We have a good shot at the regional plant-protection agency's next tender. Their crews spray small, wet and terraced plots where a tractor can't go and there is no mains power, so they want a petrol-electric hybrid quadcopter sprayer. The tender fixes 16 litres of spray, a 6.5 kW generator, a 57 V supply to suit their service gear, and IP56. It has to weigh no more than 37 kg with its battery but no liquids, because two people carry it down the dykes. Ready to fly, it can't stand higher than 650 mm, so that they can fill it from a can without a step.

In use, a tank should be sprayed out within 4 minutes over a strip 5 m wide. They want six loads an hour all morning with no battery swaps, and at least 45 minutes on a fill of fuel. Their landing mats are 2.5 m square, and the whole spread machine must stay inside that. For the road it has to fold by hand into a van space 1 m by 1 m and 900 mm high. It will live in pesticide, fertiliser and mud, and village mechanics will look after it.

Plan on 300 a year. Lowest compliant price wins, so we can't offer above about €12,000, which means roughly €7,500 for parts and labour. We're a machining and sheet-metal shop with some plastics moulding. We have no composites room, so anything in carbon would be bought in and has to earn its price, and none of our moulds can unscrew a thread.

---

**1. What must be lifted**

I expect 42.3 kg empty, still to be weighed. With 16 kg of spray and 3.7 kg of fuel that makes 62 kg at take-off, or 15.5 kg a rotor. The design loads are:
- 216 N of full thrust on one arm
- a 2.5 g landing at full mass: 62 × 9.81 × 2.5 / 4 = 380 N a leg

**2. Rotor size against the mat and the van**

The rotors are 950 mm across on 1,270 mm centres. The spread is 1,270 + 950 = 2,220 mm, and neighbouring tips pass 320 mm apart.
- 800 mm rotors would shorten the machine, but ideal hover power rises as 950/800, by 19%, and power is already short.
- 1,100 mm rotors on 1,400 mm centres would fill the mat and save power. Each arm then grows by 65 × √2 = 92 mm, which could take most of the 108 mm I expect to have left in the van.

Each motor is rated at 7 N m, with 10 N m at peak. I estimate 6.9 N m at 3,000 rpm for 15.8 kg of lift, and 9.8 N m at full thrust. Four times 216 N is 88 kg of lift, 1.4 times the take-off mass. Direct drive needs no reducer. Two 6001 bearings carry each shaft.

**3. The generator can't carry a full tank alone**

A loaded hover draws about 4 × 48 A at 52 V = 10 kW, against the 6.5 kW that the tender fixes. A 14-cell, 10 Ah battery on the same bus gives the other 3.5 kW, about 67 A.

The shortage fades as the tank empties. I estimate 2.4 Ah a load, and 5 minutes of charging at 30 A during the refill returns 2.5 Ah. The machine turns home at 6 Ah. With the engine stopped, that holds a 210 A hover for 6/210 h = 103 s.

**4. Tank ahead, engine behind**

Stacking the tank over the engine keeps the balance steadiest. But the tank's body is 362 mm high, the engine set 235 mm, and the muffler needs its 132 mm above the ground: 729 mm in all, over the limit. So the tank drops between the rails, centred 70 mm ahead of the rotors' middle, and the engine hangs behind. Emptying the tank moves the balance by about 16 × 70/62 = 18 mm, which the flight controller trims out.

The radiators hang under the front arms and offset the engine's weight. The spray discs hang under the rear arms, in the rotors' downwash and clear of the skids.

**5. Arms that pass each other when folded**

With upright hinge pins, all the arms would fold in one plane. The hinges on one side are 513 mm apart, and each arm's tube reaches 613 mm from its hinge, so front and rear would collide. The pins therefore lean 21°: the front arms fold back and up, the rear ones forward and down. They pass one above the other through a holder on each rail.

Thrust puts 216 N × 0.555 m = 120 N m on the split face. Over its 24 mm half height that is 5 kN, shared by the hinge pin and a hooked lock lever. The hook's face is struck about the lever's own pivot, so its load can't lift it. An eccentric catch pin takes up play.

**6. Aluminium where carbon is tempting**

An arm tube of 40 × 1.5 mm 7075 weighs 0.30 kg. Bought carbon would save about 0.13 kg an arm, 0.5 kg in all. That doesn't close the gap to 37 kg, and the price aim rules it out. Stress where the tube enters its clamp is 103 N m / 1,566 mm³ = 66 MPa.

The frame is two 18 × 44 × 2 mm box rails with four milled cross members. Sheet decks and floors close the two electronics bays.

**7. Blades that damp doesn't soften**

Glass-filled nylon loses stiffness when wet, so the blades are PBT-GF30. They fold on bolts 38 mm from the rotor's axis, and the eye is 17 mm thick. At full thrust a blade pulls an estimated 4 kN. Local stress there exceeds what I would allow for unlimited life, so blades need a replacement interval. Start-and-stop spin tests to failure, at the full speed of the stronger motors asked for below, must set it; the flight controller must then count the starts and refuse to arm past it.

**8. Spraying**

Each side has its own diaphragm pump, flow meter and 76 mm disc. At 2.75 L/min a side, 16 L lasts 2.9 minutes. Throwing that flow off the rim at 10,000 rpm takes 0.046 kg/s × 40 m/s × 0.038 m = 0.07 N m, and the disc motor gives 0.075 N m.

**9. Leads and hoses across moving joints**

Arm leads cross the hinge in a corrugated conduit. It is fast in the rail and slides in the arm, where the leads have a coil of slack. Coolant hoses to the radiators hang in loops. The spray hose hangs in a bight where the folded arm enters its holder.

The stop button works through two lines. Only both together stop the rotors, so one chafed stop lead can't drop the machine.

**Making 300 a year**
- *Sawn and drilled:* rails, crossbar, and arm tubes, whose hinge ends are turned.
- *Milled:* cross members, arm roots, knuckles, levers. Inside corners follow the cutter.
- *Laser-cut, and bent where needed:* decks, floors, cradle, tray. Thin sheet takes pressed-in nuts.
- *Sawn from our own extrusions:* motor mounts and straps, 1,200 and 2,400 a year.
- *Injection moulded:* 2,400 blades a year in two hands, covers, nozzle housings, caps. Cap threads are turned afterwards.
- *Rotationally moulded:* both HDPE tanks, with mouths and ports cut later.
- *Vacuum formed:* the ASA canopy.
- *Bought:* engine, generator, rectifier, frameless motors, speed controllers, battery, radiators, fans, pumps, avionics.

**Assembly**
1. Bolt up the rails, cross members and arm roots; add the floors.
2. Bolt on the skids from below.
3. Hang the cradle, engine set and power tray.
4. Fit the boards and pumps, then close the bays with the decks.
5. Fit arms, drives, radiators and nozzles; fill and bleed the cooling.
6. Fit the fuel tank, canopy and spray tank.
7. Run the engine, then fit the blades.

**Service**
- The spray tank lifts out once its hoses and lead are unplugged.
- Once unplugged, the battery slides out aft after two screws and a strap.
- A skid comes off from below with its leg plates, once its clamp on the crossbar is undone.
- Fold the rear arms first, which spares the coolant hoses.

**Check against the brief**
- *16 L:* to be tested. The leaning mouth spills at 567 mm above the ground, and up to there I estimate about 16 L, with nothing to spare.
- *6.5 kW, 57 V:* to be tested. The bought units are rated for it, 114 A, but the engine's 7.3 kW less an estimated 0.8 kW lost in generator and rectifier leaves nothing to spare. Heat and altitude cut that further, so a stronger engine must be chosen.
- *37 kg:* missed, at an estimated 42.3 kg. No cheap change sheds 5.3 kg, and a stronger engine and motors add to it, so the agency must be asked: may it weigh more if three people carry it?
- *650 mm high:* met only as drawn, 647 mm: the fuel neck's rim at 640 mm + 7 mm of gasket, cap and vent. The tank handle ends level with that. A fuel tank 10 mm taller or a handle 31 mm thick would reach 657 mm, and a gauge on the fuel fitting 672 mm. So the handle is 31 mm thick at its feet but 21 mm at its crowned grip, and the fitting is a low one whose sender reports the level. The fuel tank holds about 5.4 L, and 3.7 kg of fuel take 5.0 L. Only 650 − 647 = 3 mm are left for the tolerances of tanks and skids. These must be added up, and any excess taken off fuel tank and handle.
- *2.5 m mat:* met, 2,220 mm over the blades.
- *Van space:* to be tested; I expect 892 × 798 × 767 mm.
- *Tank out in 4 minutes:* met on the pumps' and disc motors' ratings, 2.9 minutes, or 3.6 at 2.2 L/min a side if air drag on the discs asks for it.
- *5 m strip:* to be tested in flight.
- *Six loads an hour:* to be tested; I estimate 8.5 minutes a load. Charging stops above 45 °C, so the battery's cooling must be worked out to go all morning without swaps.
- *45 minutes of fuel:* to be tested. At an assumed 0.45 kg/kWh and 7.3 kW, 3.7 kg lasts 68 minutes.
- *IP56:* missed by the distribution boards, the plugs of arms and battery, and the generator and rotor motors, whose windings lie in the cooling air; the rest is to be tested unit by unit. The bays only shed spray and drain, so the frame can't claim it as an enclosure. The open distribution boards in them must be potted on both faces, with sealed caps over lugs and fuses. The plugs of arms and battery need sealing boots. The windings must be potted, and their cooling recalculated. How caps and boots find room among the leads has still to be worked out. A fan-cooled radio would draw spray in, so the radio is a sealed one, cooled through the deck. The fans' plugs hang in the open and are sealed too; both are bought to IP66.
- *Price:* not costed; quotes and labour must be added up against €7,500. Aluminium tubes and sheet, and the small battery, serve it.
- *Pesticide, fertiliser and mud:* to be tested with the crews' mixes. The oiled-steel spring pins must become stainless, and screw heads on aluminium need sealing paste under them, kept off the threads, which take thread-locker.
- *Village mechanics:* to be tried with them. Speed controllers are bonded in, so spares must come complete with motor mounts.

**Trade-offs I accept**
- A hover with a full tank uses nearly all the motors' lasting torque, so full loads are for calm air. Gusts come anyway, and multirotors usually lift nearer twice their mass: stronger motors must be sized, and the speed controllers, feeds and battery with them, at a cost in weight.
- Every spraying flight leans on the battery. If it cuts out, 6.5 kW can't hold up a full tank: two packs, each with its own fuse, must replace it.
- Only friction holds the stowed blades; for the road they need straps.
- Rotor feeds have no fuses of their own. No small fuse can then stop a rotor, but a shorted feed is left to the 150 A and 300 A source fuses. Each feed needs a slow fuse at its board, sized between the stronger motors' full-thrust current, which will be above today's 76 A, and what the lead withstands.
- Cooling at full power in hot weather is unproven: radiators and fans must be sized from a heat balance.

The model below has none of the changes still asked for here. The engine, the motors and their supply, feed fuses, blade life and hot-weather cooling hold up its release; sealing, the open tests, a costing and the agency's answer on weight hold up the bid.

design.py (build123d, millimetres) builds the pieces and their assembly, and ends with product, the parts list, where each made piece names the folder of its shop programs. Its other words: bodies: what moves as one, the first standing still; joins: how the copies of a body hold; joints: a tree, each at 0 in the pose drawn; stops: copies that meet at the end of a range; springs: their two ends; cables: drawn only; order: each copy with the way it comes from, and how far; show: about six seconds of the product at work; carries: the load of its use; yearly: how many are made in a year; spec: the ratings, loads, sizes and flows of such a product; drives: what moves each axis; tools: tool points with their payload; balances: it walks, flies, swims or balances. Part 1 of 5:

FILE: design.py
"""Hybrid crop-spraying quadcopter, 16 litres. The nose points to -y, and +x is the machine's left side."""
import functools
import math
from collections import defaultdict, namedtuple

from build123d import *


# ---- Layout
ROTOR_XY = 635  # each rotor axis from the centre, along x and along y
ARM_Z = 482  # arm tubes and rails above the floor
ARM_ANGLE = 43  # arms to the x axis
FOLD_REACH = 555  # rotor axis to the hinge's split face
HINGE_ROLL = 21  # lean of the hinge pins, so that the folded arms cross
FOLD_FRONT, FOLD_REAR = 134, 134
PROP_R = 475
BLADE_PIVOT = 38  # blade bolts from the rotor axis
BLADE_SWING, BLADE_STOW, BLADE_TUCK = 91, (0, -20), 9  # each way; stowed blades to the front and the rear arms; the rear ones are turned in last

# ---- Frame
RAIL_OUT, RAIL_W, RAIL_H, RAIL_WALL = 175, 18, 44, 2
RAIL_FRONT, RAIL_REAR = -280, 325
RAIL_IN, RAIL_X = RAIL_OUT - RAIL_W, RAIL_OUT - RAIL_W / 2
RAIL_TOP, RAIL_BOTTOM = ARM_Z + RAIL_H / 2, ARM_Z - RAIL_H / 2
MEMBER_T, MEMBER_WEB, MEMBER_FLANGE = 10, 2, 3
MEMBER_NOTCH, NOTCH_R, LINER_WALL, LINER_LIP = (13, 20), 5, 1.5, 2  # the link leads pass along the rails in rubber liners
MEMBER_YS = (163, 263)  # cross members, ahead of and behind the centre
BAY_Y = sum(MEMBER_YS) / 2
ROOT_SCREW_Z = 14  # above and below the rail's middle
MEMBER_SCREW_X, MEMBER_CABLE_X, LEG_SCREW_X = 82, 45, 112
RAIL_SCREW_Y, LEG_SCREW_Y = 240, 174
RAIL_SLEEVE_D = 10  # the root screws clamp through sleeves
RIVET_NUT_HOLE, RIVET_NUT_HEAD, CLINCH_HOLE, STANDOFF_HOLE = 6, 6.9, 5.4, 4.2  # M4, M4 and M3: no thread is cut in a thin wall
LEAD_WAY_D = 24  # in rails and cross members
REAR_DECK_SCREW_YS = (100, RAIL_SCREW_Y, 312)
DECK_T, FLOOR_T, LEG_PLATE_T = 1.5, 2, 4
DECK_TOP, FLOOR_Z = RAIL_TOP + DECK_T, RAIL_BOTTOM - FLOOR_T
LEG_TOP_Z = FLOOR_Z - LEG_PLATE_T
BAY_EDGES = (MEMBER_YS[0] - 8, MEMBER_YS[1] + 10)
NOSE_POST = (90, -372)
DRAIN_X, DRAIN_YS = 76, (173, 253)  # in both floors
BOARD_L, BOARD_W, BOARD_T, BOARD_LIFT = 200, 80, 2, 10 - FLOOR_T
BOARD_SCREW, BOARD_HOLE, BOARD_CORNER = (94, 30), 3.2, 3
LINK_POSTS, SOURCE_PADS = [(66, -29), (81, -29)], [(53, -5), (37, -5)]  # plus and minus, on each half of the board
LINK_LUG_Z = 8  # the links' ring lugs lie that high, on an M5 post for plus and an M4 post for minus
ARM_PLUG, ARM_PLUG_PITCH, ARM_PLUG_XS, ARM_PLUG_W, ARM_PLUG_Z = (68, -7), 14, (-5, 41), 26, 7  # a lying plug at each end: its pads, its body, and where the leads leave it
SOCKET_Y = 20
BUS_SOCKET, MODULE_SOCKET, LOAD_SOCKET, THROTTLE_SOCKET, ARM_SOCKET = ((x, SOCKET_Y) for x in (12, 30, 45, 59, 77))  # on each half
SOURCE_HOLE, ARM_PLUG_HOLE = 7.5, 4.8

# ---- Leads
BATTERY_D, MAIN_D, PHASE_D, FEED_D, SIGNAL_D, THIN_D = 9, 7, 6.3, 5.5, 3.5, 3  # 25, 16, 10 and 6 mm2 in silicone, multicore, four-core
FEED_AT, SIGNAL_AT = (2.9, -1.2), (1.9, 3.4)  # an arm's two feeds and two signal leads lie in pairs, that far beside and above its axis
CONDUIT_D, CONDUIT_END, CORD_D = 15.8, 130, 3  # corrugated, NW 12; it ends that far beyond the hinge, where a shock cord pulls on it
GRIP_L, GRIP_SOCKET, GRIP_SQUEEZE = 6, (-9, -4), 0.2  # the cord grip, from the rail's inner face

# ---- Arm hinge: x along the arm from the split face, +y toward the pin, z along the pin
ROOT_FOOT, ROOT_FACE = 6, 46  # the wedge's flange, and its end face along the arm
KNUCKLE = 48  # square
KNUCKLE_CHAMFER = 7
CABLE_BORE, ROOT_BORE, SPIGOT_D, SPIGOT_L = 20, 25, 26, 2
FLARE_R, FLARE_THROAT = 12, 16  # at the split face the bore opens toward the pin in a trumpet, round which the conduit bends
FLARE_Y = (CABLE_BORE - FLARE_THROAT) / 2
KNUCKLE_SCREW_R = 17.5
PIN_Y, LUG_R, LUG_HALF = 33, 8.5, 10
MILL_R, SPLIT_RELIEF = 4.2, 2.2  # inside corners of the knuckles
BLOCK_L, COLLAR_END, TUBE_START = 44, 77, 18
COLLAR_SCREW_XS, COLLAR_SCREW_Y, EAR_Y, EAR_HALF, SLIT = (55, 70), 29, 34, 8, 3
LEVER_PIVOT, CATCH = (24, -40), (-10, -38)
CATCH_D, CATCH_THROW, CATCH_JOURNALS = 7, 0.3, (8, 5)  # the catch is an eccentric, which takes up the lock's play
LEVER_T, HANDLE_T, LEVER_LIFT = 12, 20, 14
FORK_GAP, FORK_HALF = LEVER_T + 0.2, 13.9
HOOK_FLOOR, RELIEF_FLOOR, RELIEF_L = -14.8, -14.5, 16
SPRING_X, SPRING_D, SPRING_WIRE, SPRING_YS, SPRING_FREE = 7, 9, 1.4, (-12.5, -31.5), 25  # 65 N fitted: 1.1 N m on the lever, 8 N at its tip
HOSE_CLIP_XS, HOSE_DROP = (-440, -285, -118), 27  # from the rotor axis, and under the tube's
HOSE_BIGHT_X, HOSE_BIGHT_DROP = -367, 60  # folded, the holder's lower prong passes between tube and hose
TUBE_D, TUBE_WALL, TUBE_END = 40, 1.5, 58  # the end lies beyond the rotor axis

# ---- Rotor drive: x along the arm from the rotor axis, z up from the tube's axis
MOUNT_XS, MOUNT_W, MOUNT_ZS = (-95, 45), 62, (14, 46)
POCKET_XS, POCKET_W, POCKET_FLOOR, POCKET_R = (-44, 38), 44, 22, 6.5  # under the motor
WELL_XS, WELL_W = (-88, -30), 40  # it runs on under the cover, where the terminals stand
WIDE_XS, WIDE_W, WIDE_FLOOR = [(POCKET_XS[0], -19), (19, POCKET_XS[1])], 55, 28  # the pocket is wider beyond the base's screws
POTTING_TOP, TERMINAL_X, POCKET_DRAIN_X, POCKET_DRAIN_D = 30, -77, 32, 4
PHASE_X, PHASE_YS, PHASE_Z = -31, (-11, 0, 11), 38  # the phases drop from the stator, and run inboard at that height
SEAL_XS, SEAL_SQUEEZE = (-57, -52), 0.3  # a rubber block round the phases shuts the well off from the motor
MOUNT_TAIL = (-46, 23, 30)  # inboard of the straps, its lower edges are stepped: x, y and z
MOUNT_SCREW_Y, BASE_SCREW_X, COVER_SCREW_XS = 26.5, 14, (-88, -58)
LEAD_HOLE_X, LEAD_HOLE_D, LEAD_BUSH_BORE = -76, 20, 16
STRAP_X, STRAP_L, STRAP_BOTTOM, STRAP_EAR, STRAP_TAP_X = 28, 34, -30, (5, 13), 7
STRAP_LEG, STRAP_SIDE_X = 5, 10
MOUNT_PIN_X = 41.5  # a spring pin clocks the mount on its tube
MOTOR_D, RING_ID, RING_ZS = 106, 101.6, (53, 83)
STATOR_D, STATOR_ZS, STATOR_SLOTS, MAGNETS = 96, (57, 77), 36, 42
BASE_D, BASE_T, TOWER_D = 100, 6, 36
INLET_R, INLET_Y, INLET_SPOKE, WINDOW_XS, WINDOW_W = 47.5, 32, 4, (25, 43), 37  # air comes in beside the mount; the phases pass one of two windows over it
STATOR_SEAT_D, STATOR_PIN_X = 48, 21
SPRING_PIN_D, SPRING_PIN_L, SPRING_PIN_WALL, SPRING_PIN_CHAMFER, SPRING_PIN_SLOT = 3, 12, 0.6, 0.6, 0.36  # ISO 8752
SHAFT_D, SHAFT_HEAD_D = 12, 20
BEARING_D, BEARING_W, BEARING_ZS = 28, 8, (45, 76)  # 6001
BELL_CEILING, BELL_TOP, VENTS, VENT_W, VENT_TOP = 88, 96, 12, 20, 87
VANE_T, VANE_Z, VANE_EYE_R, VANE_ROOT_R = 2.5, 82, 24, 3.2  # a vane runs in from each post between the vents
HUB_T, HUB_POST, HUB_SCREW, HUB_WINDOW = 8, (19.6, 10.5, 21), (13, 15.5), 16  # posts: half length, inner and outer face
BLADE_ROOT_T, BLADE_ROOT_R, CLAMP_T = 17, 18, 3
BLADE_BOSS_R, BLADE_FOOT, BLADE_BLEND, BLADE_RAMP = 16.8, (17, 2.5), 4.5, (38, 1.2)  # the boss is blended into the neck, which runs out into the aerofoil: radius and half thickness at both ends
BLADE_CORES, BLADE_CORE_D, BLADE_CORE_R, BLADE_CORE_X = 16, 2.6, 13, 1.1  # pins core the eye; their circle is set toward the tip, so that at the heel they stand mid-wall, beside the gate
BLADE_PLAY, BLADE_REAM = 0.06, 0.3  # the eye is reamed, and lies close round its sleeve: the play, and what the reamer takes
BLADE_SLEEVE_D, BLADE_WASHER_D, BLADE_WASHER, WAVE_GAP, WAVE_T = 14, 28, 1, 1, 0.4  # each blade turns on a steel sleeve, between washers that a wave washer presses
HUB_H = HUB_T + BLADE_ROOT_T + 2 * BLADE_WASHER + WAVE_GAP
BLADE_Z = BELL_TOP + HUB_T + BLADE_WASHER + BLADE_ROOT_T / 2
LENS_XS, LENS_D, LENS_WALL, LENS_SCREW_X = (46, 72), 45, 2.2, 51
BLADE_ROWS = [(14, 16, -16, 0, 5, 0.4), (26, 17, -18, 3, 6.4, 0.4), (48, 21, -30, 13, 6.6, 0.8), (76, 27, -45, 19, 6.5, 1.5), (108, 29, -49, 19, 6.6, 2), (160, 28, -43, 15, 6.6, 2),
              (240, 24, -34, 11, 6.2, 2.4), (330, 19, -25, 8, 4.7, 2.4), (400, 14, -18, 7, 2.9, 2.4), (PROP_R - BLADE_PIVOT, 6, -13, 6, 2, 2)]
BLADE_EDGE, BLADE_CAMBER = 1, 0.04
BLADE_RISE, BLADE_RISE_L = 1, 108  # the neck rises from the eye along the line of pull and lift, so that it is hardly bent

# ---- Nozzle: z up from the stalk's pivot
STALK_PIVOT_Z, STALK_STOW = -53.5, 75  # the stalk folds so that the arm can
STALK_D, STALK_WALL, STALK_ZS = 16, 2.5, (-159, 15)
STALK_PLUG_L, STALK_WASHER, PIVOT_SLEEVE_D, PIVOT_SLEEVE_L = 27, 1.2, 10, 8
CLEVIS_T, CLEVIS_GAP, CLEVIS_W, CLEVIS_STOP = 5, STALK_D + 2 * STALK_WASHER, 30, 6.1
LID_Z, LID_D, LID_SPIGOT_D = -167, 54, 44.6
NOZZLE_FLOOR, COVER_Z, COVER_D, COVER_LIP, NOZZLE_WALL = -203, -221, 90, 12, 3
DISC_D, DISC_Z, DISC_RIBS, INLET_Z = 76, -238, 24, -213
CUP_R, CUP_WALL, CUP_H, CUP_SLOTS, FEED_R = 16, 1.6, 12, 12, 11.5  # the liquid is led down into a slotted cup on the disc
DISC_MOTOR_D, DISC_MOTOR_L = 28, 26
NOZZLE_SCREW_Y = 9

# ---- Radiator, in the drive's coordinates
RADIATOR_X, RADIATOR_W, RADIATOR_H, CORE_L = -172, 120, 45, 240
HANGER_T, HANGER_X, HANGER_SCREW_Y = 3, -60, 54
RADIATOR_TOP = STRAP_BOTTOM - HANGER_T
SHROUD_T = 1.5
FAN_S, FAN_T, FAN_P, FAN_BORE, FAN_HUB = 120, 25, 105, 115.6, 42
FAN_LEAD_BEND = (LENS_SCREW_X, 0, -41)  # the fans' plug hangs beyond it
FAN_PLUG_L, FAN_PLUG_D = 42, 10
RADIATOR_BARB = (-168, 24, -33)  # tip of each barb, from the middle of the radiator's top
BLEED_DOME = (22, 16)  # wide and high

# ---- Skids
SKID_D, SKID_WALL, SKID_BEND_R, SKID_LEAN = 22, 1.5, 50, 15
SKID_X, SLEEVE_D, SLEEVE_BORE, SLEEVE_L, SLEEVE_Y = 256, 32, 21, 70, 265
SKID_CORNER_Y, LEG_TOP_Y, HUMP_YS, HUMP_H = 381, 185, (195, 140), 107
SOCKET_D, SOCKET_FOOT_D, SOCKET_FOOT, SOCKET_L, LEG_STOP, SOCKET_BOLT = 30, 44, 26, 84, 32, 62  # along the leg from its plate
SOCKET_SCREW_R = 13
CROSSBAR_Z, CROSSBAR_D, CROSSBAR_STOP = 194, 16, 14
TEE_BOSS, TAPPING_PILOT = 10, 2.3
TEE_WALL, TEE_GAP, TEE_SCREWS = 3, 0.8, [(26, 16), (19, -16), (-18.5, 4.5)]
COOLANT_PUMP_X, COOLANT_PUMP_BACK, PUMP_PLATE_T = -146, 52, 3

# ---- Canopy
CANOPY_WALL, CANOPY_ROUND, CANOPY_DRAFT, CANOPY_NOTCH_R = 2, 5, 3, 9
CANOPY_BOTTOM, CANOPY_EAVE, CANOPY_REAR, CANOPY_NOTCH_Y = 457, 509, -188, -367
CANOPY_PLAN = [(0, -417), (70, -417), (126, -411), (240, -340), (240, -313), (181, -240), (181, -160), (0, -160)]
CANOPY_CUT, CANOPY_CUT_R = [(88, -226), (174, CANOPY_REAR)], 30  # the rear edge, round the tank
DOME_R, DOME_TOP = 560, (0, -175, 597)
NOSE_PANEL_Y, NOSE_PANEL_X, NOSE_PANEL_TOP = -421, 68, 524
NOSE_SCREW, SIDE_SCREW = (53, 481), (-212, 524)  # x and z; y and z

# ---- Tanks
TANK_WALL, TANK_Y, TANK_SEAT, TANK_BOTTOM, TANK_TOP = 3, -70, 509, 232, 594
TANK_WELL_Y, OUTLET_X, OUTLET_Z, TANK_BLEND = -120, 16, 258, 4
TANK_YS, TANK_HALF_W, TANK_PLAY = (-150, 60), 147, 2  # what the decks and the seats stop
SEAT_L, SEAT_W, SEAT_DROP, SEAT_LIP = 100, 14, 39, 1.7
SEAT_CHANNEL = (6, 16)  # it holds the link leads against the rail
TANK_FEET = [(x, y) for x in (-112, 112) for y in (-132, -2)]
NECK_D, NECK_TILT, NECK_TOP = 100, 42, (155, 596)
HANDLE_PATH, HANDLE_SECTION = [(-112, 565), (-98, 641), (54, 641), (58, 565)], (37, 31, 11)
HANDLE_TOP, HANDLE_CROWN_R = 646.5, 28  # the grip is cut down to a crown, and the feet keep their full section
CAP_WALL, CAP_SKIRT, GASKET_T, GASKET_SQUEEZED, VENT_D = 3, 20, 2, 1.7, 6
CAP_RELIEF, CAP_RELIEF_DEPTH = (-7, -2), 2.6  # where the threading tool runs out
NECK_PITCH, NECK_TURNS, NECK_THREAD_TOP, NECK_PLAY = 5, 2, -4, 0.5  # both necks' threads
RIDGE_H, RIDGE_TIP, RIDGE_FLANK, RIDGE_TURN = 2.5, 1.4, 15, 40  # neck and cap overlap by 2 a side
TANK_BEAD, TANK_BEAD_Z, TANK_BEAD_L = 1.8, 462, 32  # it snaps under the seats' lips
TANK_PIP = (9, 2.5, 526)  # under the neck: across, high, and its place above the floor
FOOT_D, FOOT_H = 22, 28
PORT_D, STEM_D, GROMMET_LIP, BARB = 16, 12, 1.5, 0.6  # barbed fittings are pushed into grommets, which they squeeze by 15%
FUEL_HALF_W, FUEL_YS, FUEL_TOP, FUEL_PARTING, FUEL_CHAMFER = 134, (98, 314), 620, 548, 34
FUEL_NECK, FUEL_NECK_D, FUEL_NECK_TOP, FUEL_SKIRT = (-53, 212), 36, 640, 17
FUEL_PICKUP, FUEL_LINE_Y = (58, 216), 86
FUEL_BARB = (5, 13)  # the fitting's two barbs lie that far beside its axis, and above its seat
CLUNK_D, CLUNK_L, CLUNK_STUB = 14, 22, (-3.5, 0, -22)  # a weighted felt on a limp hose follows the fuel; the hose's stub under the pickup
BELT_W, BELT_T = 25, 1.5
BOTTLE = (-207, -132, 400)

# ---- Arm holder
HOLDER_Y, HOLDER_T, HOLDER_WALL, HOLDER_SCREW_Y, HOLDER_FOOT_T = 70, 20, 3, 17, 4
PAD_R, PAD_WALL, PAD_T, PAD_LIP = 22.5, 7.5, 14, 4.5
PAD_DROP = 4  # the pad is that much thicker under the tube, and the jaw clears the folded front arm's fans
UPPER_PAD_L, UPPER_PAD_SUNK, UPPER_PAD_LIP = 24, 7, 6  # let into the upper prong

# ---- Power set
CRANK_Z, CYLINDER_Y, HEAD_X = 283, 156, 112
CRADLE_X, CRADLE_T, CRADLE_BOTTOM, CRADLE_FOOT_Y = 100, 3, 330, 88
BUFFER_X, BUFFER_D, BUFFER_H, BEARER_T, ENGINE_BOLT_X = 79, 25, 20, 5, 26
BEARER_Z = CRADLE_BOTTOM + CRADLE_T + BUFFER_H
GENERATOR_D, GENERATOR_YS, GENERATOR_SCREW_R = 160, (38, 86), 32
BACKPLATE_T, COWL_GAP, COWL_T, COWL_ROUND = 10, 3, 1, 6  # the cowl stands that far off the rotor
COWL_VENT_D, COWL_VENTS, COWL_SCREWS = 10, [(12 * k, 6 * k) for k in range(2, 7)], 6  # the vents' circles and their counts
FAN_SPOKES, SPOKE_CHORD, SPOKE_T, SPOKE_PITCH, SPOKE_ROOM = 8, 28, 3.5, 32, 19  # the generator's rotor is its own fan
TAPER, TAPER_ZS, ROTOR_WASHER_T = 1 / 5, (25, 47), 4  # the crank's nose, from the crankcase
MUFFLER_PORT = (68, 240)  # x and z of the exhaust flanges
TRAY_Z, TRAY_T, TRAY_YS, TRAY_SCREW, TRAY_LEG = 370, 2, (117, 333), (56, 392), 32
BATTERY_SIZE, BATTERY_Y, MAT_T = (170, 108, 72), 248, 3
CUSHION, CUSHION_HOLE, STOP_SCREW = (84, 30, 10), (32, 10), (28, 324)  # foam at both sides and on the rear stop; its hole's place and size
RECTIFIER_AT, FUEL_PUMP_AT = (-26, 154), (64, 142)
PLUG_AT, FUSE_AT, PLUG_SCREW, POLE_Z = (256, 421), (170, 428), 8, 9  # y and z on the right cradle side
SENSOR_AT, SENSOR_SCREW = (216.5, 442), 5.5
SHIELD_T, SHIELD_Z, SHIELD_YS, SHIELD_SCREW = 1.5, -46, (-110, -40), (88, -80)  # from the exhaust flanges
REAR_WALL_Y, ECU_SCREW = 326, (55, 541)
SPRAY_PUMP, PUMP_FOOT, METER_AT = (38, -245), (20, 38), (96, -225)
CAMERA_Y, CAMERA_SCREW_X, AERIAL_AT = -366, 28, (142, -322)
RADAR_X, RADAR_SCREW_Y = -74, 18  # under the crossbar, where nothing lies in its beam

PITCH = {3: 0.5, 4: 0.7, 5: 0.8, 6: 1, 8: 1.25}
CLEARANCE = {3: 3.4, 4: 4.5, 5: 5.5, 6: 6.6, 8: 8.2}
SIDES = (1, -1)
UP, DOWN, LEFT, RIGHT, AFT, AHEAD = (0, 0, 1), (0, 0, -1), (1, 0, 0), (-1, 0, 0), (0, 1, 0), (0, -1, 0)
ON_FLOOR = (Align.CENTER, Align.CENTER, Align.MIN)


def sin(degrees):
    return math.sin(math.radians(degrees))


def cos(degrees):
    return math.cos(math.radians(degrees))


def tan(degrees):
    return math.tan(math.radians(degrees))


def point(frame, *xyz):
    return (frame * Pos(*xyz)).position


def heading(frame, *xyz):
    return point(frame, *xyz) - frame.position


def facing(at, way):
    """A place whose z axis points that way."""
    return Plane(Vector(at), z_dir=Vector(way)).location


def corners(x, y):
    return [(a * x, b * y) for a in SIDES for b in SIDES]


def on_side(side, at):
    return side * at[0], at[1]


def both_sides(half):
    """A closed outline from its half at +x."""
    return half + [(-x, y) for x, y in reversed(half) if x]


# ---- Places that follow from the sizes
ROOT_Y = ROTOR_XY - (ROTOR_XY - RAIL_OUT) * tan(ARM_ANGLE)
FIXED_L = round((ROTOR_XY - RAIL_OUT) / cos(ARM_ANGLE) - FOLD_REACH - ROOT_FACE, 2)
Arm = namedtuple("Arm", "name side end drive hinge fold spin blades")


def arm(name, side, end, roll, blades):
    """side: +1 left; end: -1 front; spin: +1 anticlockwise from above; blades: their angle to x as they stand."""
    drive = Location((side * ROTOR_XY, end * ROTOR_XY, ARM_Z), (0, 0, math.degrees(math.atan2(end * sin(ARM_ANGLE), side * cos(ARM_ANGLE)))))
    return Arm(name, side, end, drive, drive * Pos(-FOLD_REACH, 0, 0) * Rot(roll, 0, 0), FOLD_FRONT if end < 0 else FOLD_REAR, side * end, blades)


ARMS = [arm("front left", 1, -1, HINGE_ROLL, 34), arm("front right", -1, -1, 180 - HINGE_ROLL, -36),
        arm("rear left", 1, 1, 180 + HINGE_ROLL, -33), arm("rear right", -1, 1, -HINGE_ROLL, 18)]


def holder_seat(a):
    """Where a folded left arm crosses the holder, from the holder's foot, and the angle at which it leaves."""
    folded = a.hinge * Pos(0, PIN_Y, 0) * Rot(0, 0, a.fold) * Pos(0, -PIN_Y, 0)
    along, out = heading(folded, 1, 0, 0), heading(folded, 0, -1, 0)
    at = folded.position + along * ((HOLDER_Y - folded.position.Y) / along.Y)
    return at.X - RAIL_OUT, at.Z - ARM_Z, math.degrees(math.atan2(out.Z, out.X))


UPPER_SEAT, LOWER_SEAT = holder_seat(ARMS[0]), holder_seat(ARMS[2])
SKID_RISE = (LEG_TOP_Z - SLEEVE_D / 2) / cos(SKID_LEAN)
LEG_ANGLE = math.degrees(math.atan2(SKID_RISE, SKID_CORNER_Y - LEG_TOP_Y))  # in the skid's plane
SOCKET_TILT = math.degrees(math.acos(sin(LEG_ANGLE) * cos(SKID_LEAN)))  # leg to the vertical
TEE_ANGLE = math.degrees(math.acos(sin(LEG_ANGLE) * sin(SKID_LEAN)))  # leg to the crossbar


def skid_frame(side):
    return Plane((side * SKID_X, 0, SLEEVE_D / 2), x_dir=(0, side, 0), z_dir=(side * cos(SKID_LEAN), 0, sin(SKID_LEAN))).location


def leg_point(side, end, z):
    rise = (z - SLEEVE_D / 2) / cos(SKID_LEAN)
    return point(skid_frame(side), side * end * (SKID_CORNER_Y - rise / tan(LEG_ANGLE)), rise, 0)


def socket_frame(side, end):
    """z down the leg from its plate; the foot's thick side lies at -x."""
    top, down = leg_point(side, end, LEG_TOP_Z), (leg_point(side, end, 0) - leg_point(side, end, LEG_TOP_Z)).normalized()
    return Plane(top, x_dir=Vector(DOWN) - down * down.dot(Vector(DOWN)), z_dir=down).location * Rot(0, 0, 180)


CROSSBAR_END = leg_point(1, -1, CROSSBAR_Z)
NECK = Location((NECK_TOP[0], TANK_Y, NECK_TOP[1]), (0, NECK_TILT, 0))

# ---- Features that many pieces share
Bore = namedtuple("Bore", "at along d depth kind", defaults=["through"])  # kinds: through, drilled (never laser-cut), sunk (for a rivet nut), ream, flat, tap (blind), tap through
Flange = namedtuple("Flange", "at way angle width leg")  # from the middle of a base's edge, outward at that heading; + bends up


def clear(at, along, thread, depth):
    return Bore(at, along, CLEARANCE[thread], depth)


def drill(bores):
    """Cuts the holes into the piece that is being built. A blind thread has two pitches of core hole and the drill's point under it."""
    tools = []
    for b in bores:
        steps = [(0, -1), (b.d / 2, -1), (b.d / 2, b.depth), (0, b.depth)]
        if b.kind == "tap":
            core, floor = (b.d - PITCH[b.d]) / 2, b.depth + 2 * PITCH[b.d]
            steps[-1:] = [(core, b.depth), (core, floor), (0, floor + core / tan(70))]
        if b.kind == "sunk":
            steps[1:2] = [(RIVET_NUT_HEAD / 2 + 1, -1), (b.d / 2, (RIVET_NUT_HEAD - b.d) / 2)]
        tools.append(Solid.revolve(Face(Wire.make_polygon([(r, 0, z) for r, z in steps])), 360, Axis.Z).moved(facing(b.at, b.along)))
    add(tools, mode=Mode.SUBTRACT)


def rod(start, end, d, mode=Mode.ADD):
    way = Vector(end) - Vector(start)
    add(Solid.make_cylinder(d / 2, way.length, Plane(Vector(start), z_dir=way)), mode=mode)


def block(xs, ys, zs, radius=0, mode=Mode.ADD):
    """A box between those limits, with its upright edges rounded."""
    box = Solid.make_box(*(abs(b - a) for a, b in (xs, ys, zs)), Plane((min(xs), min(ys), min(zs))))
    add(box.fillet(radius, box.edges().filter_by(Axis.Z)) if radius else box, mode=mode)


def span(size, middle=0):
    return middle - size / 2, middle + size / 2


def turned(profile, blends=(), radius=1):
    """A round piece about z from its (radius, z) outline; blends: the corners that are rounded."""
    with BuildPart() as piece:
        with BuildSketch(Plane.XZ) as section:
            Polygon(*profile, align=None)
            if blends:
                fillet([v for v in section.vertices() if any(math.dist((v.X, v.Y), p) < 0.01 for p in blends)], radius)
        revolve(axis=Axis.Z)
    return piece.part


def ring(bore, outside, length):
    return turned([(bore / 2, 0), (outside / 2, 0), (outside / 2, length), (bore / 2, length)])


def flange_frame(f, t, radius):
    """The flange's leg: origin where the bend ends on the sheet's underside, x along the leg, z through the sheet."""
    axis_z = t + radius if f.angle > 0 else -radius
    return Location((*f.at, 0), (0, 0, f.way)) * Pos(0, 0, axis_z) * Rot(0, -f.angle, 0) * Pos(0, 0, -axis_z)


def bend(flanges, t, radius):
    """Adds bends and legs to a sheet that lies on z = 0."""
    for f in flanges:
        edge = Location((*f.at, 0), (0, 0, f.way))
        section = Face(Wire.make_polygon([(0, -f.width / 2, 0), (0, f.width / 2, 0), (0, f.width / 2, t), (0, -f.width / 2, t)]))
        axis = Axis((0, 0, t + radius), AHEAD) if f.angle > 0 else Axis((0, 0, -radius), AFT)
        leg = Solid.make_box(f.leg, f.width, t, Plane((0, -f.width / 2, 0)))
        leg = leg.fillet(LEG_CORNER, leg.edges().filter_by(Axis.Z).group_by(Axis.X)[-1])
        add([Solid.revolve(section, abs(f.angle), axis).moved(edge), leg.moved(flange_frame(f, t, radius))])


LEG_CORNER = 5


def facets(planes, inset):
    """A convex lump within the planes (point, outward normal), each moved inward by inset."""
    lump = Solid.make_box(2400, 2400, 2400, Plane((-1200, -1200, -1200)))
    for at, normal in planes:
        normal = Vector(normal).normalized()
        lump = lump.split(Plane(Vector(at) - normal * inset, z_dir=normal), Keep.BOTTOM)
    return lump


def paired(planes):
    return planes + [((-p[0], p[1], p[2]), (-n[0], n[1], n[2])) for p, n in planes if n[0]]


def pebble(planes, radius):
    """The lump with all its edges rounded."""
    return facets(planes, radius).solid().offset_3d([], radius, kind=Kind.ARC).fix()


def tank_room(body):
    return body.solid().offset_3d([], -TANK_WALL, kind=Kind.ARC)


# ================================================================ Canopy and tanks
CANOPY_BROW = [((0, -413, 528), (0, -1, 0.9)), ((126, -407, 528), (0.11, -1, 0.9))]
CANOPY_SLOPE = ((238, -324, 518), (0.27, -0.2, 0.94))
CANOPY_SHOULDER = ((176, -190, 557), (0.3, -0.24, 0.92))
CANOPY_RIDGE = ((101, -412, 535), (1, -0.12, 0.7))


def canopy_walls(plan):
    walls = []
    for (x0, y0), (x1, y1) in zip(plan, plan[1:]):
        out = Vector(y1 - y0, x0 - x1).normalized()
        walls.append(((x0, y0, CANOPY_BOTTOM), (round(out.X, 6), out.Y, tan(CANOPY_DRAFT))))
    return walls


@functools.cache
def canopy_body(wall=0):
    """The formed shape before trimming: wings, waist, raised dome and nose panel."""
    walls = canopy_walls(CANOPY_PLAN)
    roof = [CANOPY_SLOPE, ((0, -400, 535), (0, -0.27, 1)), ((0, 0, 578), UP), *CANOPY_BROW, ((0, 0, CANOPY_BOTTOM - 30), DOWN)]
    wings = facets(paired(walls[:5] + roof + [((0, -172, CANOPY_BOTTOM), walls[-1][1])]), wall)
    waist = facets(paired(walls[5:] + [CANOPY_SHOULDER, ((0, 0, 570), UP), ((0, 0, CANOPY_BOTTOM - 27), DOWN), ((0, -290, 0), AHEAD)]), wall)
    crown = facets(paired([CANOPY_RIDGE, ((0, -408, 528), (0, -1, 1.05)), ((0, -166, CANOPY_BOTTOM), walls[-1][1]), ((0, 0, 516), DOWN), ((0, -406, 0), AHEAD)]), wall)
    dome = crown & Solid.make_sphere(DOME_R - wall, Plane(Vector(DOME_TOP) - Vector(0, 0, DOME_R), z_dir=LEFT, x_dir=DOWN))
    panel = facets(paired([((0, NOSE_PANEL_Y, CANOPY_BOTTOM), walls[0][1]), ((NOSE_PANEL_X, NOSE_PANEL_Y, CANOPY_BOTTOM), (1, -1, 0.08)), ((NOSE_PANEL_X + 20, 0, 0), LEFT),
                           ((0, NOSE_PANEL_Y + 5, NOSE_PANEL_TOP), (0, -0.8, 1)), ((0, 0, NOSE_PANEL_TOP + 6), UP), ((0, -380, 0), AFT), ((0, 0, CANOPY_BOTTOM - 24), DOWN)]), wall)
    with BuildPart() as body:
        for lump in (wings, waist, panel, dome):
            add(lump.solid().fillet(CANOPY_ROUND - wall, lump.edges()))
    return body.part


def canopy_face(plane_at, spot, out):
    """A point on a drafted wall, at spot's height, and the way into it."""
    return Vector(plane_at) - Vector(out) * ((spot - CANOPY_BOTTOM) * tan(CANOPY_DRAFT)), -Vector(out) * cos(CANOPY_DRAFT) - Vector(0, 0, sin(CANOPY_DRAFT))


CANOPY_SCREWS = [clear(*canopy_face((s * NOSE_SCREW[0], NOSE_PANEL_Y, NOSE_SCREW[1]), NOSE_SCREW[1], AHEAD), 4, CANOPY_WALL + 1) for s in SIDES] + [
    clear(*canopy_face((s * CANOPY_PLAN[-2][0], *SIDE_SCREW), SIDE_SCREW[1], (s, 0, 0)), 4, CANOPY_WALL + 1) for s in SIDES]


def make_canopy():
    with BuildPart() as canopy:
        add(canopy_body())
        add(canopy_body(CANOPY_WALL), mode=Mode.SUBTRACT)
        block(span(600), (-500, CANOPY_REAR), (CANOPY_BOTTOM, 700), mode=Mode.INTERSECT)
        with BuildSketch(Plane.YZ):  # the arms leave under the wings
            with Locations((CANOPY_NOTCH_Y, CANOPY_EAVE)):
                RectangleRounded(300, 100, CANOPY_NOTCH_R, align=(Align.MIN, Align.MAX))
        extrude(amount=300, both=True, mode=Mode.SUBTRACT)
        with BuildSketch(Plane.XY.offset(CANOPY_EAVE)) as cut:
            Polygon(*both_sides([*CANOPY_CUT, (CANOPY_CUT[1][0], -150)]), align=None)
            fillet(cut.vertices().group_by(Axis.Y)[0], CANOPY_CUT_R)
        extrude(amount=150, mode=Mode.SUBTRACT)
        drill(CANOPY_SCREWS)
    return canopy.part


def ridge_tip(play):
    """The width of a ridge's crest, or with play of the groove's floor."""
    return RIDGE_TIP + play - 2 * play * tan(RIDGE_FLANK)


def thread_ridge(radius, start, turns, play=0):
    """A right-hand ridge round a neck of that radius, turn by turn upward from start. With play, it is the groove in the cap."""
    sunk, crest = radius - 0.5, radius + RIDGE_H + play
    tip = ridge_tip(play) / 2
    foot = tip + (crest - sunk) * tan(RIDGE_FLANK)
    section = Face(Wire.make_polygon([(r, 0, z) for r, z in ((sunk, foot), (crest, tip), (crest, -tip), (sunk, -foot))]))
    turn = Solid.sweep(section, Edge.make_helix(NECK_PITCH, NECK_PITCH, radius), is_frenet=True)
    return [turn.moved(Location((0, 0, start + k * NECK_PITCH), (0, 0, RIDGE_TURN))) for k in range(turns)]


def neck_thread(neck_d, top):
    return [turn.moved(top) for turn in thread_ridge(neck_d / 2, NECK_THREAD_TOP - NECK_TURNS * NECK_PITCH, NECK_TURNS)]


TANK_FLOOR = TANK_BOTTOM + 6  # outside the ribs


def tank_band(half_width, ys, bottom, inner=None):
    """One step of the tank's ribbed lower body; its sides lean in from the parting."""
    sides = [((half_width, TANK_Y, 0), (1, s * tan(1), 0)) for s in SIDES if s * (ys[s > 0] - TANK_Y) > 15]
    ends = [((0, ys[0], 0), AHEAD), ((0, ys[1], 0), AFT), ((0, 0, bottom), DOWN), ((0, 0, TANK_SEAT + 30), UP)]
    return paired(sides) + ends if inner is None else sides + ends + [((inner, TANK_WELL_Y, 0), (-1, -0.2, 0))]


def tank_bead(side, wall):
    """A low rib along the widest band, which runs out at both ends; with a wall, the groove behind it."""
    less = 2 * wall * tan(22.5)
    with BuildPart() as bead:
        with BuildSketch(Plane((side * (TANK_HALF_W - 1 - wall), TANK_Y, TANK_BEAD_Z), x_dir=AFT, z_dir=(side, 0, 0))):
            RectangleRounded(TANK_BEAD_L - less, 10 - less, 3.5)
        extrude(amount=TANK_BEAD + 1, taper=45)
    return bead.part


SHOULDER_HALF_W = 172
TANK_SHOULDER = paired([*(((SHOULDER_HALF_W, TANK_Y, 0), (1, s * tan(1), 0)) for s in SIDES), ((0, 0, TANK_SEAT), DOWN), ((0, TANK_Y, TANK_TOP), (0, tan(1), 1)),
                        ((0, TANK_Y, TANK_TOP), (0, -tan(1), 1)), ((84, 0, 591), (0.3, 0, 1)), ((SHOULDER_HALF_W, 0, 552), (0.58, 0, 1)), ((0, -222, 0), AHEAD), ((88, -222, 0), (0.44, -1, 0)),
                        ((0, TANK_YS[1], 0), AFT), ((SHOULDER_HALF_W, 36, 0), (0.8, 1, 0)), ((0, TANK_YS[1], 568), (0, 1, 0.7))])


@functools.cache
def spray_tank_lump():
    """Shoulder and ribbed lower body, as a solid."""
    with BuildPart() as cheek:
        add(pebble(tank_band(142, (TANK_YS[0], TANK_Y + 10), TANK_FLOOR, inner=34), 12))
    with BuildPart() as body:
        add(pebble(TANK_SHOULDER, 8))
        add(pebble(tank_band(142, (TANK_Y - 10, 14), TANK_FLOOR), 12))
        add(pebble(tank_band(144.5, (TANK_WELL_Y, -14), TANK_BOTTOM + 3), 9))
        add(pebble(tank_band(TANK_HALF_W, (-95, -42), TANK_BOTTOM), 8))
        add(pebble(tank_band(48, (TANK_Y, 18), TANK_BOTTOM + 24), 8))  # stiffens the rear wall
        add([cheek.part, cheek.part.mirror(Plane.YZ)])
    return body.part


@functools.cache
def spray_tank_body(wall=0):
    """The closed moulding with handle and neck, or the room in it."""
    lump = tank_room(spray_tank_lump()) if wall else spray_tank_lump()
    with BuildPart() as top:
        with BuildLine(Plane.XZ.offset(-TANK_Y)) as path:
            FilletPolyline(*HANDLE_PATH, radius=24)
        with BuildSketch(Plane(path.line @ 0, x_dir=AFT, z_dir=path.line % 0)):
            RectangleRounded(HANDLE_SECTION[0] - 2 * wall, HANDLE_SECTION[1] - 2 * wall, HANDLE_SECTION[2] - wall)
        sweep(path=path.line)
        with BuildSketch(Plane.YZ):
            with Locations((TANK_Y, HANDLE_TOP - HANDLE_CROWN_R)):
                Rectangle(80, 40, align=(Align.CENTER, Align.MIN))
                Circle(HANDLE_CROWN_R - wall, mode=Mode.SUBTRACT)
        extrude(amount=200, both=True, mode=Mode.SUBTRACT)
        lip = (NECK_D / 2 - wall, -wall)  # the powder rounds the corner under it
        add(turned([(0, -64), (lip[0], -64), lip, (0, -wall)], [lip] if wall else (), 1.5).moved(NECK))
    with BuildPart() as body:
        add(lump)
        add(top.part)
        fillet(new_edges(lump, top.part, combined=body.part), TANK_BLEND + wall)
        if not wall:
            for turn in neck_thread(NECK_D, NECK):
                add(turn)
        for side in SIDES:
            add(tank_bead(side, wall))
        across, high, z = TANK_PIP
        r = across / 2 - wall / 2
        add(turned([(0, -1), (r + 1, -1), (r - 1, high), (0, high)]).moved(facing((SHOULDER_HALF_W - wall, TANK_Y, z), LEFT)))
    return body.part


TANK_OUTLETS = [Bore((s * OUTLET_X, TANK_WELL_Y, OUTLET_Z), AFT, PORT_D, TANK_WALL + 1) for s in SIDES]
TANK_SENSOR_HOLE = Bore((0, TANK_Y, TANK_BOTTOM), UP, PORT_D, TANK_WALL + 1)
TANK_MOUTH_D = NECK_D - 14
TANK_HOLES = [Bore(NECK.position, heading(NECK, *DOWN), TANK_MOUTH_D, 2 * TANK_WALL), *TANK_OUTLETS, TANK_SENSOR_HOLE]


def make_spray_tank():
    with BuildPart() as tank:
        add(spray_tank_body())
        add(spray_tank_body(TANK_WALL), mode=Mode.SUBTRACT)
        drill(TANK_HOLES)
    return tank.part


FOOT_PROFILE = [(FOOT_D / 2 - 2, -FOOT_H), (FOOT_D / 2, 2 - FOOT_H), (FOOT_D / 2, 0)]


def make_tank_foot():
    """It is spin-welded to the tank's floor, which stays whole."""
    with BuildPart() as foot:
        add(turned([(0, -FOOT_H), *FOOT_PROFILE, (0, 0)]))
    return foot.part


FUEL_DRAFT, FUEL_ROUND = 1.5, 14


def fuel_planes():
    walls = [((FUEL_HALF_W, 0), (1, 0)), ((0, FUEL_YS[0]), (0, -1)), ((0, FUEL_YS[1]), (0, 1))]
    planes = [((*at, FUEL_PARTING), (*out, s * tan(FUEL_DRAFT))) for at, out in walls for s in SIDES]
    planes += [((*at, FUEL_TOP - FUEL_CHAMFER), (*out, 1)) for at, out in walls]
    return paired(planes + [((0, 0, FUEL_TOP), UP), ((0, 0, DECK_TOP), DOWN)])


@functools.cache
def fuel_tank_body(wall=0):
    """The closed moulding, or the room in it."""
    with BuildPart() as body:
        add(pebble(fuel_planes(), FUEL_ROUND))
        rod((*FUEL_NECK, FUEL_TOP - 10), (*FUEL_NECK, FUEL_NECK_TOP), FUEL_NECK_D)
        fillet([e for e in body.edges().filter_by(GeomType.CIRCLE) if e.is_closed and math.dist(e.arc_center, (*FUEL_NECK, FUEL_TOP)) < 0.01], TANK_BLEND)
        if wall:
            return tank_room(body.part)
        for turn in neck_thread(FUEL_NECK_D, Pos(*FUEL_NECK, FUEL_NECK_TOP)):
            add(turn)
    return body.part


FUEL_MOUTH_D = FUEL_NECK_D - 2 * TANK_WALL - 2
FUEL_HOLES = [Bore((*FUEL_PICKUP, FUEL_TOP), DOWN, PORT_D, TANK_WALL + 1), Bore((*FUEL_NECK, FUEL_NECK_TOP), DOWN, FUEL_MOUTH_D, 2 * TANK_WALL)]


def make_fuel_tank():
    with BuildPart() as tank:
        add(fuel_tank_body())
        add(fuel_tank_body(TANK_WALL), mode=Mode.SUBTRACT)
        drill(FUEL_HOLES)
    return tank.part


CAP_TURNS = 4
CAP_GROOVE_START = NECK_THREAD_TOP - GASKET_SQUEEZED + NECK_PLAY / 2 - 0.02 - CAP_TURNS * NECK_PITCH  # its lower flank bears on the neck's ridge


def cap_room(neck_d, skirt):
    """The drafted bore as it is moulded, with stock for the lathe."""
    r = neck_d / 2 + NECK_PLAY - 0.2
    return turned([(0, 0), (r - skirt * tan(1), 0), (r, -skirt), (0, -skirt)])


def cap_moulding(neck_d, skirt, ribs):
    """A ribbed cap; its ceiling lies on z = 0."""
    r = neck_d / 2 + RIDGE_H + CAP_WALL - 0.5
    with BuildPart() as cap:
        add(turned([(VENT_D / 2, -skirt), (r + 0.5, -skirt), (r, CAP_WALL - 1.5), (r - 1.6, CAP_WALL), (VENT_D / 2, CAP_WALL)]))
        with BuildSketch(Plane.XY.offset(-skirt)):
            with PolarLocations(r, ribs):
                Rectangle(4, 3)
        extrude(amount=skirt, taper=1)
        add(cap_room(neck_d, skirt), mode=Mode.SUBTRACT)
    return cap.part


def cap_bore(neck_d, skirt):
    r = neck_d / 2 + NECK_PLAY
    return [(r + 1, -skirt), (r, 1 - skirt), (r, 0)]


def screw_cap(neck_d, skirt, ribs):
    bore, (low, high) = neck_d / 2 + NECK_PLAY, CAP_RELIEF
    with BuildPart() as cap:  # the thread is turned, for no core here unscrews
        add(cap_moulding(neck_d, skirt, ribs))
        add(turned([(0, 0), *cap_bore(neck_d, skirt)[::-1], (0, -skirt)]), mode=Mode.SUBTRACT)
        rod((0, 0, low), (0, 0, high), 2 * (bore + CAP_RELIEF_DEPTH), Mode.SUBTRACT)
        for turn in thread_ridge(neck_d / 2, CAP_GROOVE_START, CAP_TURNS, NECK_PLAY):
            add(turn, mode=Mode.SUBTRACT)
    return cap.part


TANK_CAP, FUEL_CAP = (NECK_D, CAP_SKIRT, 20), (FUEL_NECK_D, FUEL_SKIRT, 14)  # neck, skirt and ribs


def make_tank_cap():
    return screw_cap(*TANK_CAP)


def make_fuel_cap():
    return screw_cap(*FUEL_CAP)

# ================================================================ Blades
def blade_lines(row):
    """Points along a section's camber line from nose to tail, and the half thickness at each."""
    x, lead, trail, angle, thick, tail = row
    chord, crest, points, halves = lead - trail, 1 / (1 + 2 * tail), [], []
    rise = BLADE_RISE * min(x / BLADE_RISE_L, 1)
    for u in (0, 0.04, 0.12, 0.25, 0.4, 0.6, 0.8, 1):
        y = lead - u * chord
        points.append(Vector(x, y, rise + y * tan(angle) + 4 * BLADE_CAMBER * chord * u * (1 - u) * min(angle / 8, 1)))
        halves.append(Vector(0, 0, BLADE_EDGE / 2 + (thick - BLADE_EDGE) / 2 * math.sqrt(u / crest) * ((1 - u) / (1 - crest)) ** tail))
    return points, halves


def blade_section(row):
    points, halves = blade_lines(row)
    upper, lower = [p + h for p, h in zip(points, halves)], [p - h for p, h in zip(points, halves)]
    steps = list(range(len(points)))
    return Wire([Edge.make_spline(upper, parameters=steps), Edge.make_line(upper[-1], lower[-1]), Edge.make_spline(lower[::-1], parameters=steps), Edge.make_line(lower[0], upper[0])])


BLADE_EYE = Bore((0, 0, BLADE_ROOT_T / 2), DOWN, BLADE_SLEEVE_D, BLADE_ROOT_T + 1, "ream")


@functools.cache
def blade_moulding(hand):
    """hand: +1 for the anticlockwise blade, -1 for its mirror image."""
    (end, low), (foot, neck), top = BLADE_RAMP, BLADE_FOOT, BLADE_ROOT_T / 2
    with BuildPart() as root:
        with BuildSketch():
            Circle(BLADE_ROOT_R)
            Rectangle(end + 1, 2 * BLADE_ROOT_R, align=(Align.MIN, Align.CENTER))
        extrude(amount=top + 1, taper=1)
        add(turned([(0, 0), (end, 0), (end, low), (foot, neck), (BLADE_BOSS_R, top), (0, top)], [(foot, neck)], BLADE_BLEND), mode=Mode.INTERSECT)
        mirror(about=Plane.XY)
    with BuildPart() as blade:
        add(Solid.make_loft([blade_section(row) for row in BLADE_ROWS]))
        add(root.part)
        rod((0, 0, -top), (0, 0, top), BLADE_EYE.d - BLADE_REAM, Mode.SUBTRACT)
        with Locations((BLADE_CORE_X, 0)):
            with PolarLocations(BLADE_CORE_R, BLADE_CORES, 180 / BLADE_CORES):
                Cylinder(BLADE_CORE_D / 2, BLADE_ROOT_T, mode=Mode.SUBTRACT)
        if hand < 0:
            mirror(about=Plane.XZ, mode=Mode.REPLACE)
    return blade.part


def reamed_blade(hand):
    with BuildPart() as blade:
        add(blade_moulding(hand))
        drill([BLADE_EYE])
    return blade.part


def make_blade_ccw():
    return reamed_blade(1)


def make_blade_cw():
    return reamed_blade(-1)


# ================================================================ Skids
def skid_points():
    top = (LEG_TOP_Y + LEG_STOP * cos(LEG_ANGLE), SKID_RISE - LEG_STOP * sin(LEG_ANGLE))
    half = [(HUMP_YS[1], HUMP_H), (HUMP_YS[0], 0), (SKID_CORNER_Y, 0), top]
    return [(-x, y) for x, y in reversed(half)] + half


def skid_bolt_holes():
    """Across each leg, in line with its socket's holes."""
    holes = []
    for end in SIDES:
        socket = skid_frame(1).inverse() * socket_frame(1, end)
        holes.append(clear(point(socket, 0, SKID_D / 2, SOCKET_BOLT), heading(socket, 0, -1, 0), 5, SKID_D + 1))
    return holes


def make_skid():
    with BuildPart() as skid:
        with BuildLine() as path:
            FilletPolyline(*skid_points(), radius=SKID_BEND_R)
        with BuildSketch(Plane(path.line @ 0, z_dir=path.line % 0)):
            Circle(SKID_D / 2)
            Circle(SKID_D / 2 - SKID_WALL, mode=Mode.SUBTRACT)
        sweep(path=path.line)
        drill(skid_bolt_holes())
    return skid.part


def make_foot_sleeve():
    return ring(SLEEVE_BORE, SLEEVE_D, SLEEVE_L)


SOCKET_FACE = Rot(0, -SOCKET_TILT, 0)  # the foot's slanted face; z points into the piece
SOCKET_BORE = SKID_D + 0.3  # room for the tube's tolerance and its coat
SOCKET_PROFILE = [(0, -13), (SOCKET_FOOT_D / 2, -13), (SOCKET_FOOT_D / 2, SOCKET_FOOT), (SOCKET_D / 2, SOCKET_FOOT + 12), (SOCKET_D / 2, SOCKET_L - 1), (SOCKET_D / 2 - 1, SOCKET_L),
                  (SOCKET_BORE / 2 + 0.5, SOCKET_L), (SOCKET_BORE / 2, SOCKET_L - 0.5), (SOCKET_BORE / 2, LEG_STOP), (0, LEG_STOP)]
SOCKET_TAPS = [Bore(point(SOCKET_FACE, SOCKET_SCREW_R * cos(a), SOCKET_SCREW_R * sin(a), 0), heading(SOCKET_FACE, *UP), 5, 12, "tap") for a in (0, 120, 240)]
SOCKET_CROSS = [clear((0, SOCKET_D / 2, SOCKET_BOLT), AHEAD, 5, SOCKET_D + 1)]


def make_leg_socket():
    with BuildPart() as socket:
        add(turned(SOCKET_PROFILE))
        split(bisect_by=Plane(SOCKET_FACE), keep=Keep.TOP)
        drill(SOCKET_TAPS + SOCKET_CROSS)
    return socket.part


CROSSBAR_HALF = round(CROSSBAR_END.X - CROSSBAR_STOP)
CROSSBAR_HOLES = [clear((COOLANT_PUMP_X + x, 0, CROSSBAR_D / 2), DOWN, 4, CROSSBAR_D + 1) for x in (6, 32)]


def make_crossbar():
    with BuildPart() as bar:
        rod((-CROSSBAR_HALF, 0, 0), (CROSSBAR_HALF, 0, 0), CROSSBAR_D)
        rod((-CROSSBAR_HALF, 0, 0), (CROSSBAR_HALF, 0, 0), CROSSBAR_D - 2 * SKID_WALL, Mode.SUBTRACT)
        drill(CROSSBAR_HOLES)
    return bar.part


TEE_LEG, TEE_SLEEVE, TEE_BRANCH, TEE_EAR = Vector(cos(TEE_ANGLE), sin(TEE_ANGLE), 0), 27, 48, 3.5


def tee_room():
    """What the two tubes take up in a tee."""
    with BuildPart() as room:
        rod(TEE_LEG * -40, TEE_LEG * 40, SKID_D)
        rod((0, 0, 0), (TEE_BRANCH + 10, 0, 0), CROSSBAR_D)
    return room.part


def tee_pins(boss_top, hole):
    """The cored screw holes, with their draft."""
    return [Solid.make_cone(hole / 2 + boss_top * tan(0.3), hole / 2 - boss_top * tan(0.3), boss_top, Plane((x, y, TEE_GAP / 2))) for x, y in TEE_SCREWS]


def tee_half(boss_top, hole):
    """x runs along the crossbar from the leg's axis."""
    with BuildPart() as half:
        rod(TEE_LEG * -30, TEE_LEG * 30, SKID_D + 2 * TEE_WALL)
        rod((0, 0, 0), (TEE_BRANCH + 5, 0, 0), CROSSBAR_D + 2 * TEE_WALL)
        with BuildSketch(Plane.XY.offset(TEE_GAP / 2)):
            for x, y in TEE_SCREWS:
                SlotCenterPoint((x / 2, y / 2), (x, y), 10)
        extrude(amount=TEE_EAR, taper=1)
        with BuildSketch(Plane.XY.offset(TEE_GAP / 2)):
            with Locations(*TEE_SCREWS):
                Circle(3.4)
        extrude(amount=boss_top, taper=1)
        with BuildSketch(Plane.XY.offset(TEE_GAP / 2)):  # drafts the sleeves' ends
            Rectangle(2 * TEE_SLEEVE, 70, rotation=TEE_ANGLE)
            Rectangle(TEE_BRANCH, 30, align=(Align.MIN, Align.CENTER))
        extrude(amount=16, taper=2, mode=Mode.INTERSECT)
        add(tee_room(), mode=Mode.SUBTRACT)
        add(tee_pins(boss_top, hole), mode=Mode.SUBTRACT)
    return half.part


def make_tee_half_a():
    return tee_half(TEE_EAR, CLEARANCE[3])


def make_tee_half_b():
    with BuildPart() as half:
        add(tee_half(TEE_BOSS, TAPPING_PILOT))
        mirror(about=Plane.XZ, mode=Mode.REPLACE)
    return half.part


# ================================================================ Frame
def rivet_hole(at, along):
    return Bore(at, along, RIVET_NUT_HOLE, RAIL_WALL + 1, "sunk")


def rail_side_holes(side, spots):
    return [rivet_hole((side * RAIL_W / 2, y, z), (-side, 0, 0)) for y, z in spots]


HOLDER_SCREWS = [(HOLDER_Y + e * HOLDER_SCREW_Y, s * 11) for e in SIDES for s in SIDES]
BOTTLE_SCREWS = [(BOTTLE[1] + 30, s * 11) for s in SIDES]
RAIL_SLEEVE_HOLES = [Bore((RAIL_W / 2, e * y, s * ROOT_SCREW_Z), RIGHT, RAIL_SLEEVE_D + 0.1, RAIL_W + 1) for e in SIDES for y in MEMBER_YS for s in SIDES]
RAIL_EDGE_HOLES = [rivet_hole((0, y, RAIL_H / 2), DOWN) for y in (-RAIL_SCREW_Y, *REAR_DECK_SCREW_YS)]
RAIL_EDGE_HOLES += [rivet_hole((0, e * y, -RAIL_H / 2), UP) for e in SIDES for y in (LEG_SCREW_Y, RAIL_SCREW_Y)]
RAIL_HOLES = RAIL_SLEEVE_HOLES + RAIL_EDGE_HOLES + [b for s in SIDES for b in rail_side_holes(s, HOLDER_SCREWS + BOTTLE_SCREWS)]  # one rail serves both sides
RAIL_HOLES += [Bore((RAIL_W / 2, e * ROOT_Y, 0), RIGHT, LEAD_WAY_D, RAIL_W + 1) for e in SIDES]  # the arms' leads


def make_rail():
    with BuildPart() as rail:
        with BuildSketch(Plane.XZ.offset(-RAIL_REAR)):
            RectangleRounded(RAIL_W, RAIL_H, 1)
            Rectangle(RAIL_W - 2 * RAIL_WALL, RAIL_H - 2 * RAIL_WALL, mode=Mode.SUBTRACT)
        extrude(amount=RAIL_REAR - RAIL_FRONT)
        drill(RAIL_HOLES)
    return rail.part


MEMBER_POCKETS = [sorted((s * a, s * b)) for s in SIDES for a, b in ((3, MEMBER_SCREW_X - 8), (MEMBER_SCREW_X + 8, LEG_SCREW_X - 8), (LEG_SCREW_X + 8, 136))]
MEMBER_HOLES = [Bore((s * MEMBER_CABLE_X, 0, MEMBER_WEB), DOWN, LEAD_WAY_D, MEMBER_WEB + 1) for s in SIDES]
MEMBER_TAPS = [Bore((s * RAIL_IN, e * ROOT_SCREW_Z, MEMBER_T / 2), (-s, 0, 0), 5, 13, "tap") for s in SIDES for e in SIDES]
MEMBER_TAPS += [Bore((s * x, e * RAIL_H / 2, MEMBER_T / 2), (0, -e, 0), 5, 13, "tap") for x in (MEMBER_SCREW_X, LEG_SCREW_X) for s in SIDES for e in SIDES]


def make_cross_member():
    """Lies flat: y is its height in the frame."""
    with BuildPart() as member:
        block(span(2 * RAIL_IN), span(RAIL_H), (0, MEMBER_T))
        for xs in MEMBER_POCKETS:
            block(xs, span(RAIL_H - 2 * MEMBER_FLANGE), (MEMBER_WEB, MEMBER_T + 1), 6, Mode.SUBTRACT)
        for s in SIDES:
            block(span(2 * MEMBER_NOTCH[0], s * RAIL_IN), span(MEMBER_NOTCH[1]), (-1, MEMBER_T + 1), NOTCH_R, Mode.SUBTRACT)
        drill(MEMBER_HOLES + MEMBER_TAPS)
    return member.part


def make_lead_liner():
    """It lines a cross member's notch and the rail beside it, whose face lies at x = 0."""
    deep, high = MEMBER_NOTCH
    with BuildPart() as liner:
        block(span(2 * deep), span(high), (0, MEMBER_T), NOTCH_R)
        for zs in ((-LINER_LIP, 0), (MEMBER_T, MEMBER_T + LINER_LIP)):
            block(span(2 * (deep + LINER_LIP)), span(high + 2 * LINER_LIP), zs, NOTCH_R + LINER_LIP)
        split(bisect_by=Plane.YZ, keep=Keep.BOTTOM)
        block((LINER_WALL - deep, -LINER_WALL), span(high - 2 * LINER_WALL), (-LINER_LIP, MEMBER_T + LINER_LIP), NOTCH_R - LINER_WALL, Mode.SUBTRACT)
    return liner.part


def plate(outline, t, bores, flanges=(), radius=0):
    """A sheet piece that lies on z = 0."""
    with BuildPart() as piece:
        extrude(outline, amount=t, dir=UP)
        if flanges:
            bend(flanges, t, radius)
        if bores:
            drill(bores)
    return piece.part


def sheet_outline(points, radius, square=(), windows=()):
    """A polygon with rounded corners, but for those listed, less rounded windows (x, y, width, length)."""
    with BuildSketch() as outline:
        Polygon(*points, align=None)
        fillet([v for v in outline.vertices() if not any(math.dist((abs(v.X), v.Y), p) < 0.01 for p in square)], radius)
        for x, y, w, h in windows:
            with Locations((x, y)):
                RectangleRounded(w, h, min(min(w, h) / 2 - 0.01, 8), mode=Mode.SUBTRACT)
    return outline.sketch


def down_through(spots, t, thread):
    return [clear((x, y, t), DOWN, thread, t + 1) for x, y in spots]


def clinch_holes(spots, t, d=CLINCH_HOLE):
    return [Bore((x, y, t), DOWN, d, t + 1, "drilled") for x, y in spots]


def mirrored(*spots):
    return [(s * x, y) for x, y in spots for s in SIDES]


def member_screws(end):
    return mirrored(*[(MEMBER_SCREW_X, end * y) for y in MEMBER_YS])


def socket_screws(end, sides=SIDES):
    return [tuple(point(socket_frame(s, end), *b.at))[:2] for s in sides for b in SOCKET_TAPS]


def leg_plate_screws(end, sides=SIDES):
    """Into the cross member, and into the rail."""
    return [(s * LEG_SCREW_X, end * MEMBER_YS[0]) for s in sides], [(s * RAIL_X, end * y) for s in sides for y in (LEG_SCREW_Y, RAIL_SCREW_Y)]


def board_screws(end):
    return [(x, y + end * BAY_Y) for x, y in corners(*BOARD_SCREW)]


def bay_holes(end):
    member, rail = leg_plate_screws(end)
    heads = [Bore((x, y, FLOOR_T), DOWN, 10, FLOOR_T + 1) for x, y in socket_screws(end)]  # a skid comes off from below, with its two plates
    drains = [Bore((x, y, FLOOR_T), DOWN, 6, FLOOR_T + 1) for x, y in mirrored(*((DRAIN_X, end * y) for y in DRAIN_YS))]
    return down_through(member_screws(end) + member, FLOOR_T, 5) + down_through(rail, FLOOR_T, 4) + clinch_holes(board_screws(end), FLOOR_T, STANDOFF_HOLE) + heads + drains
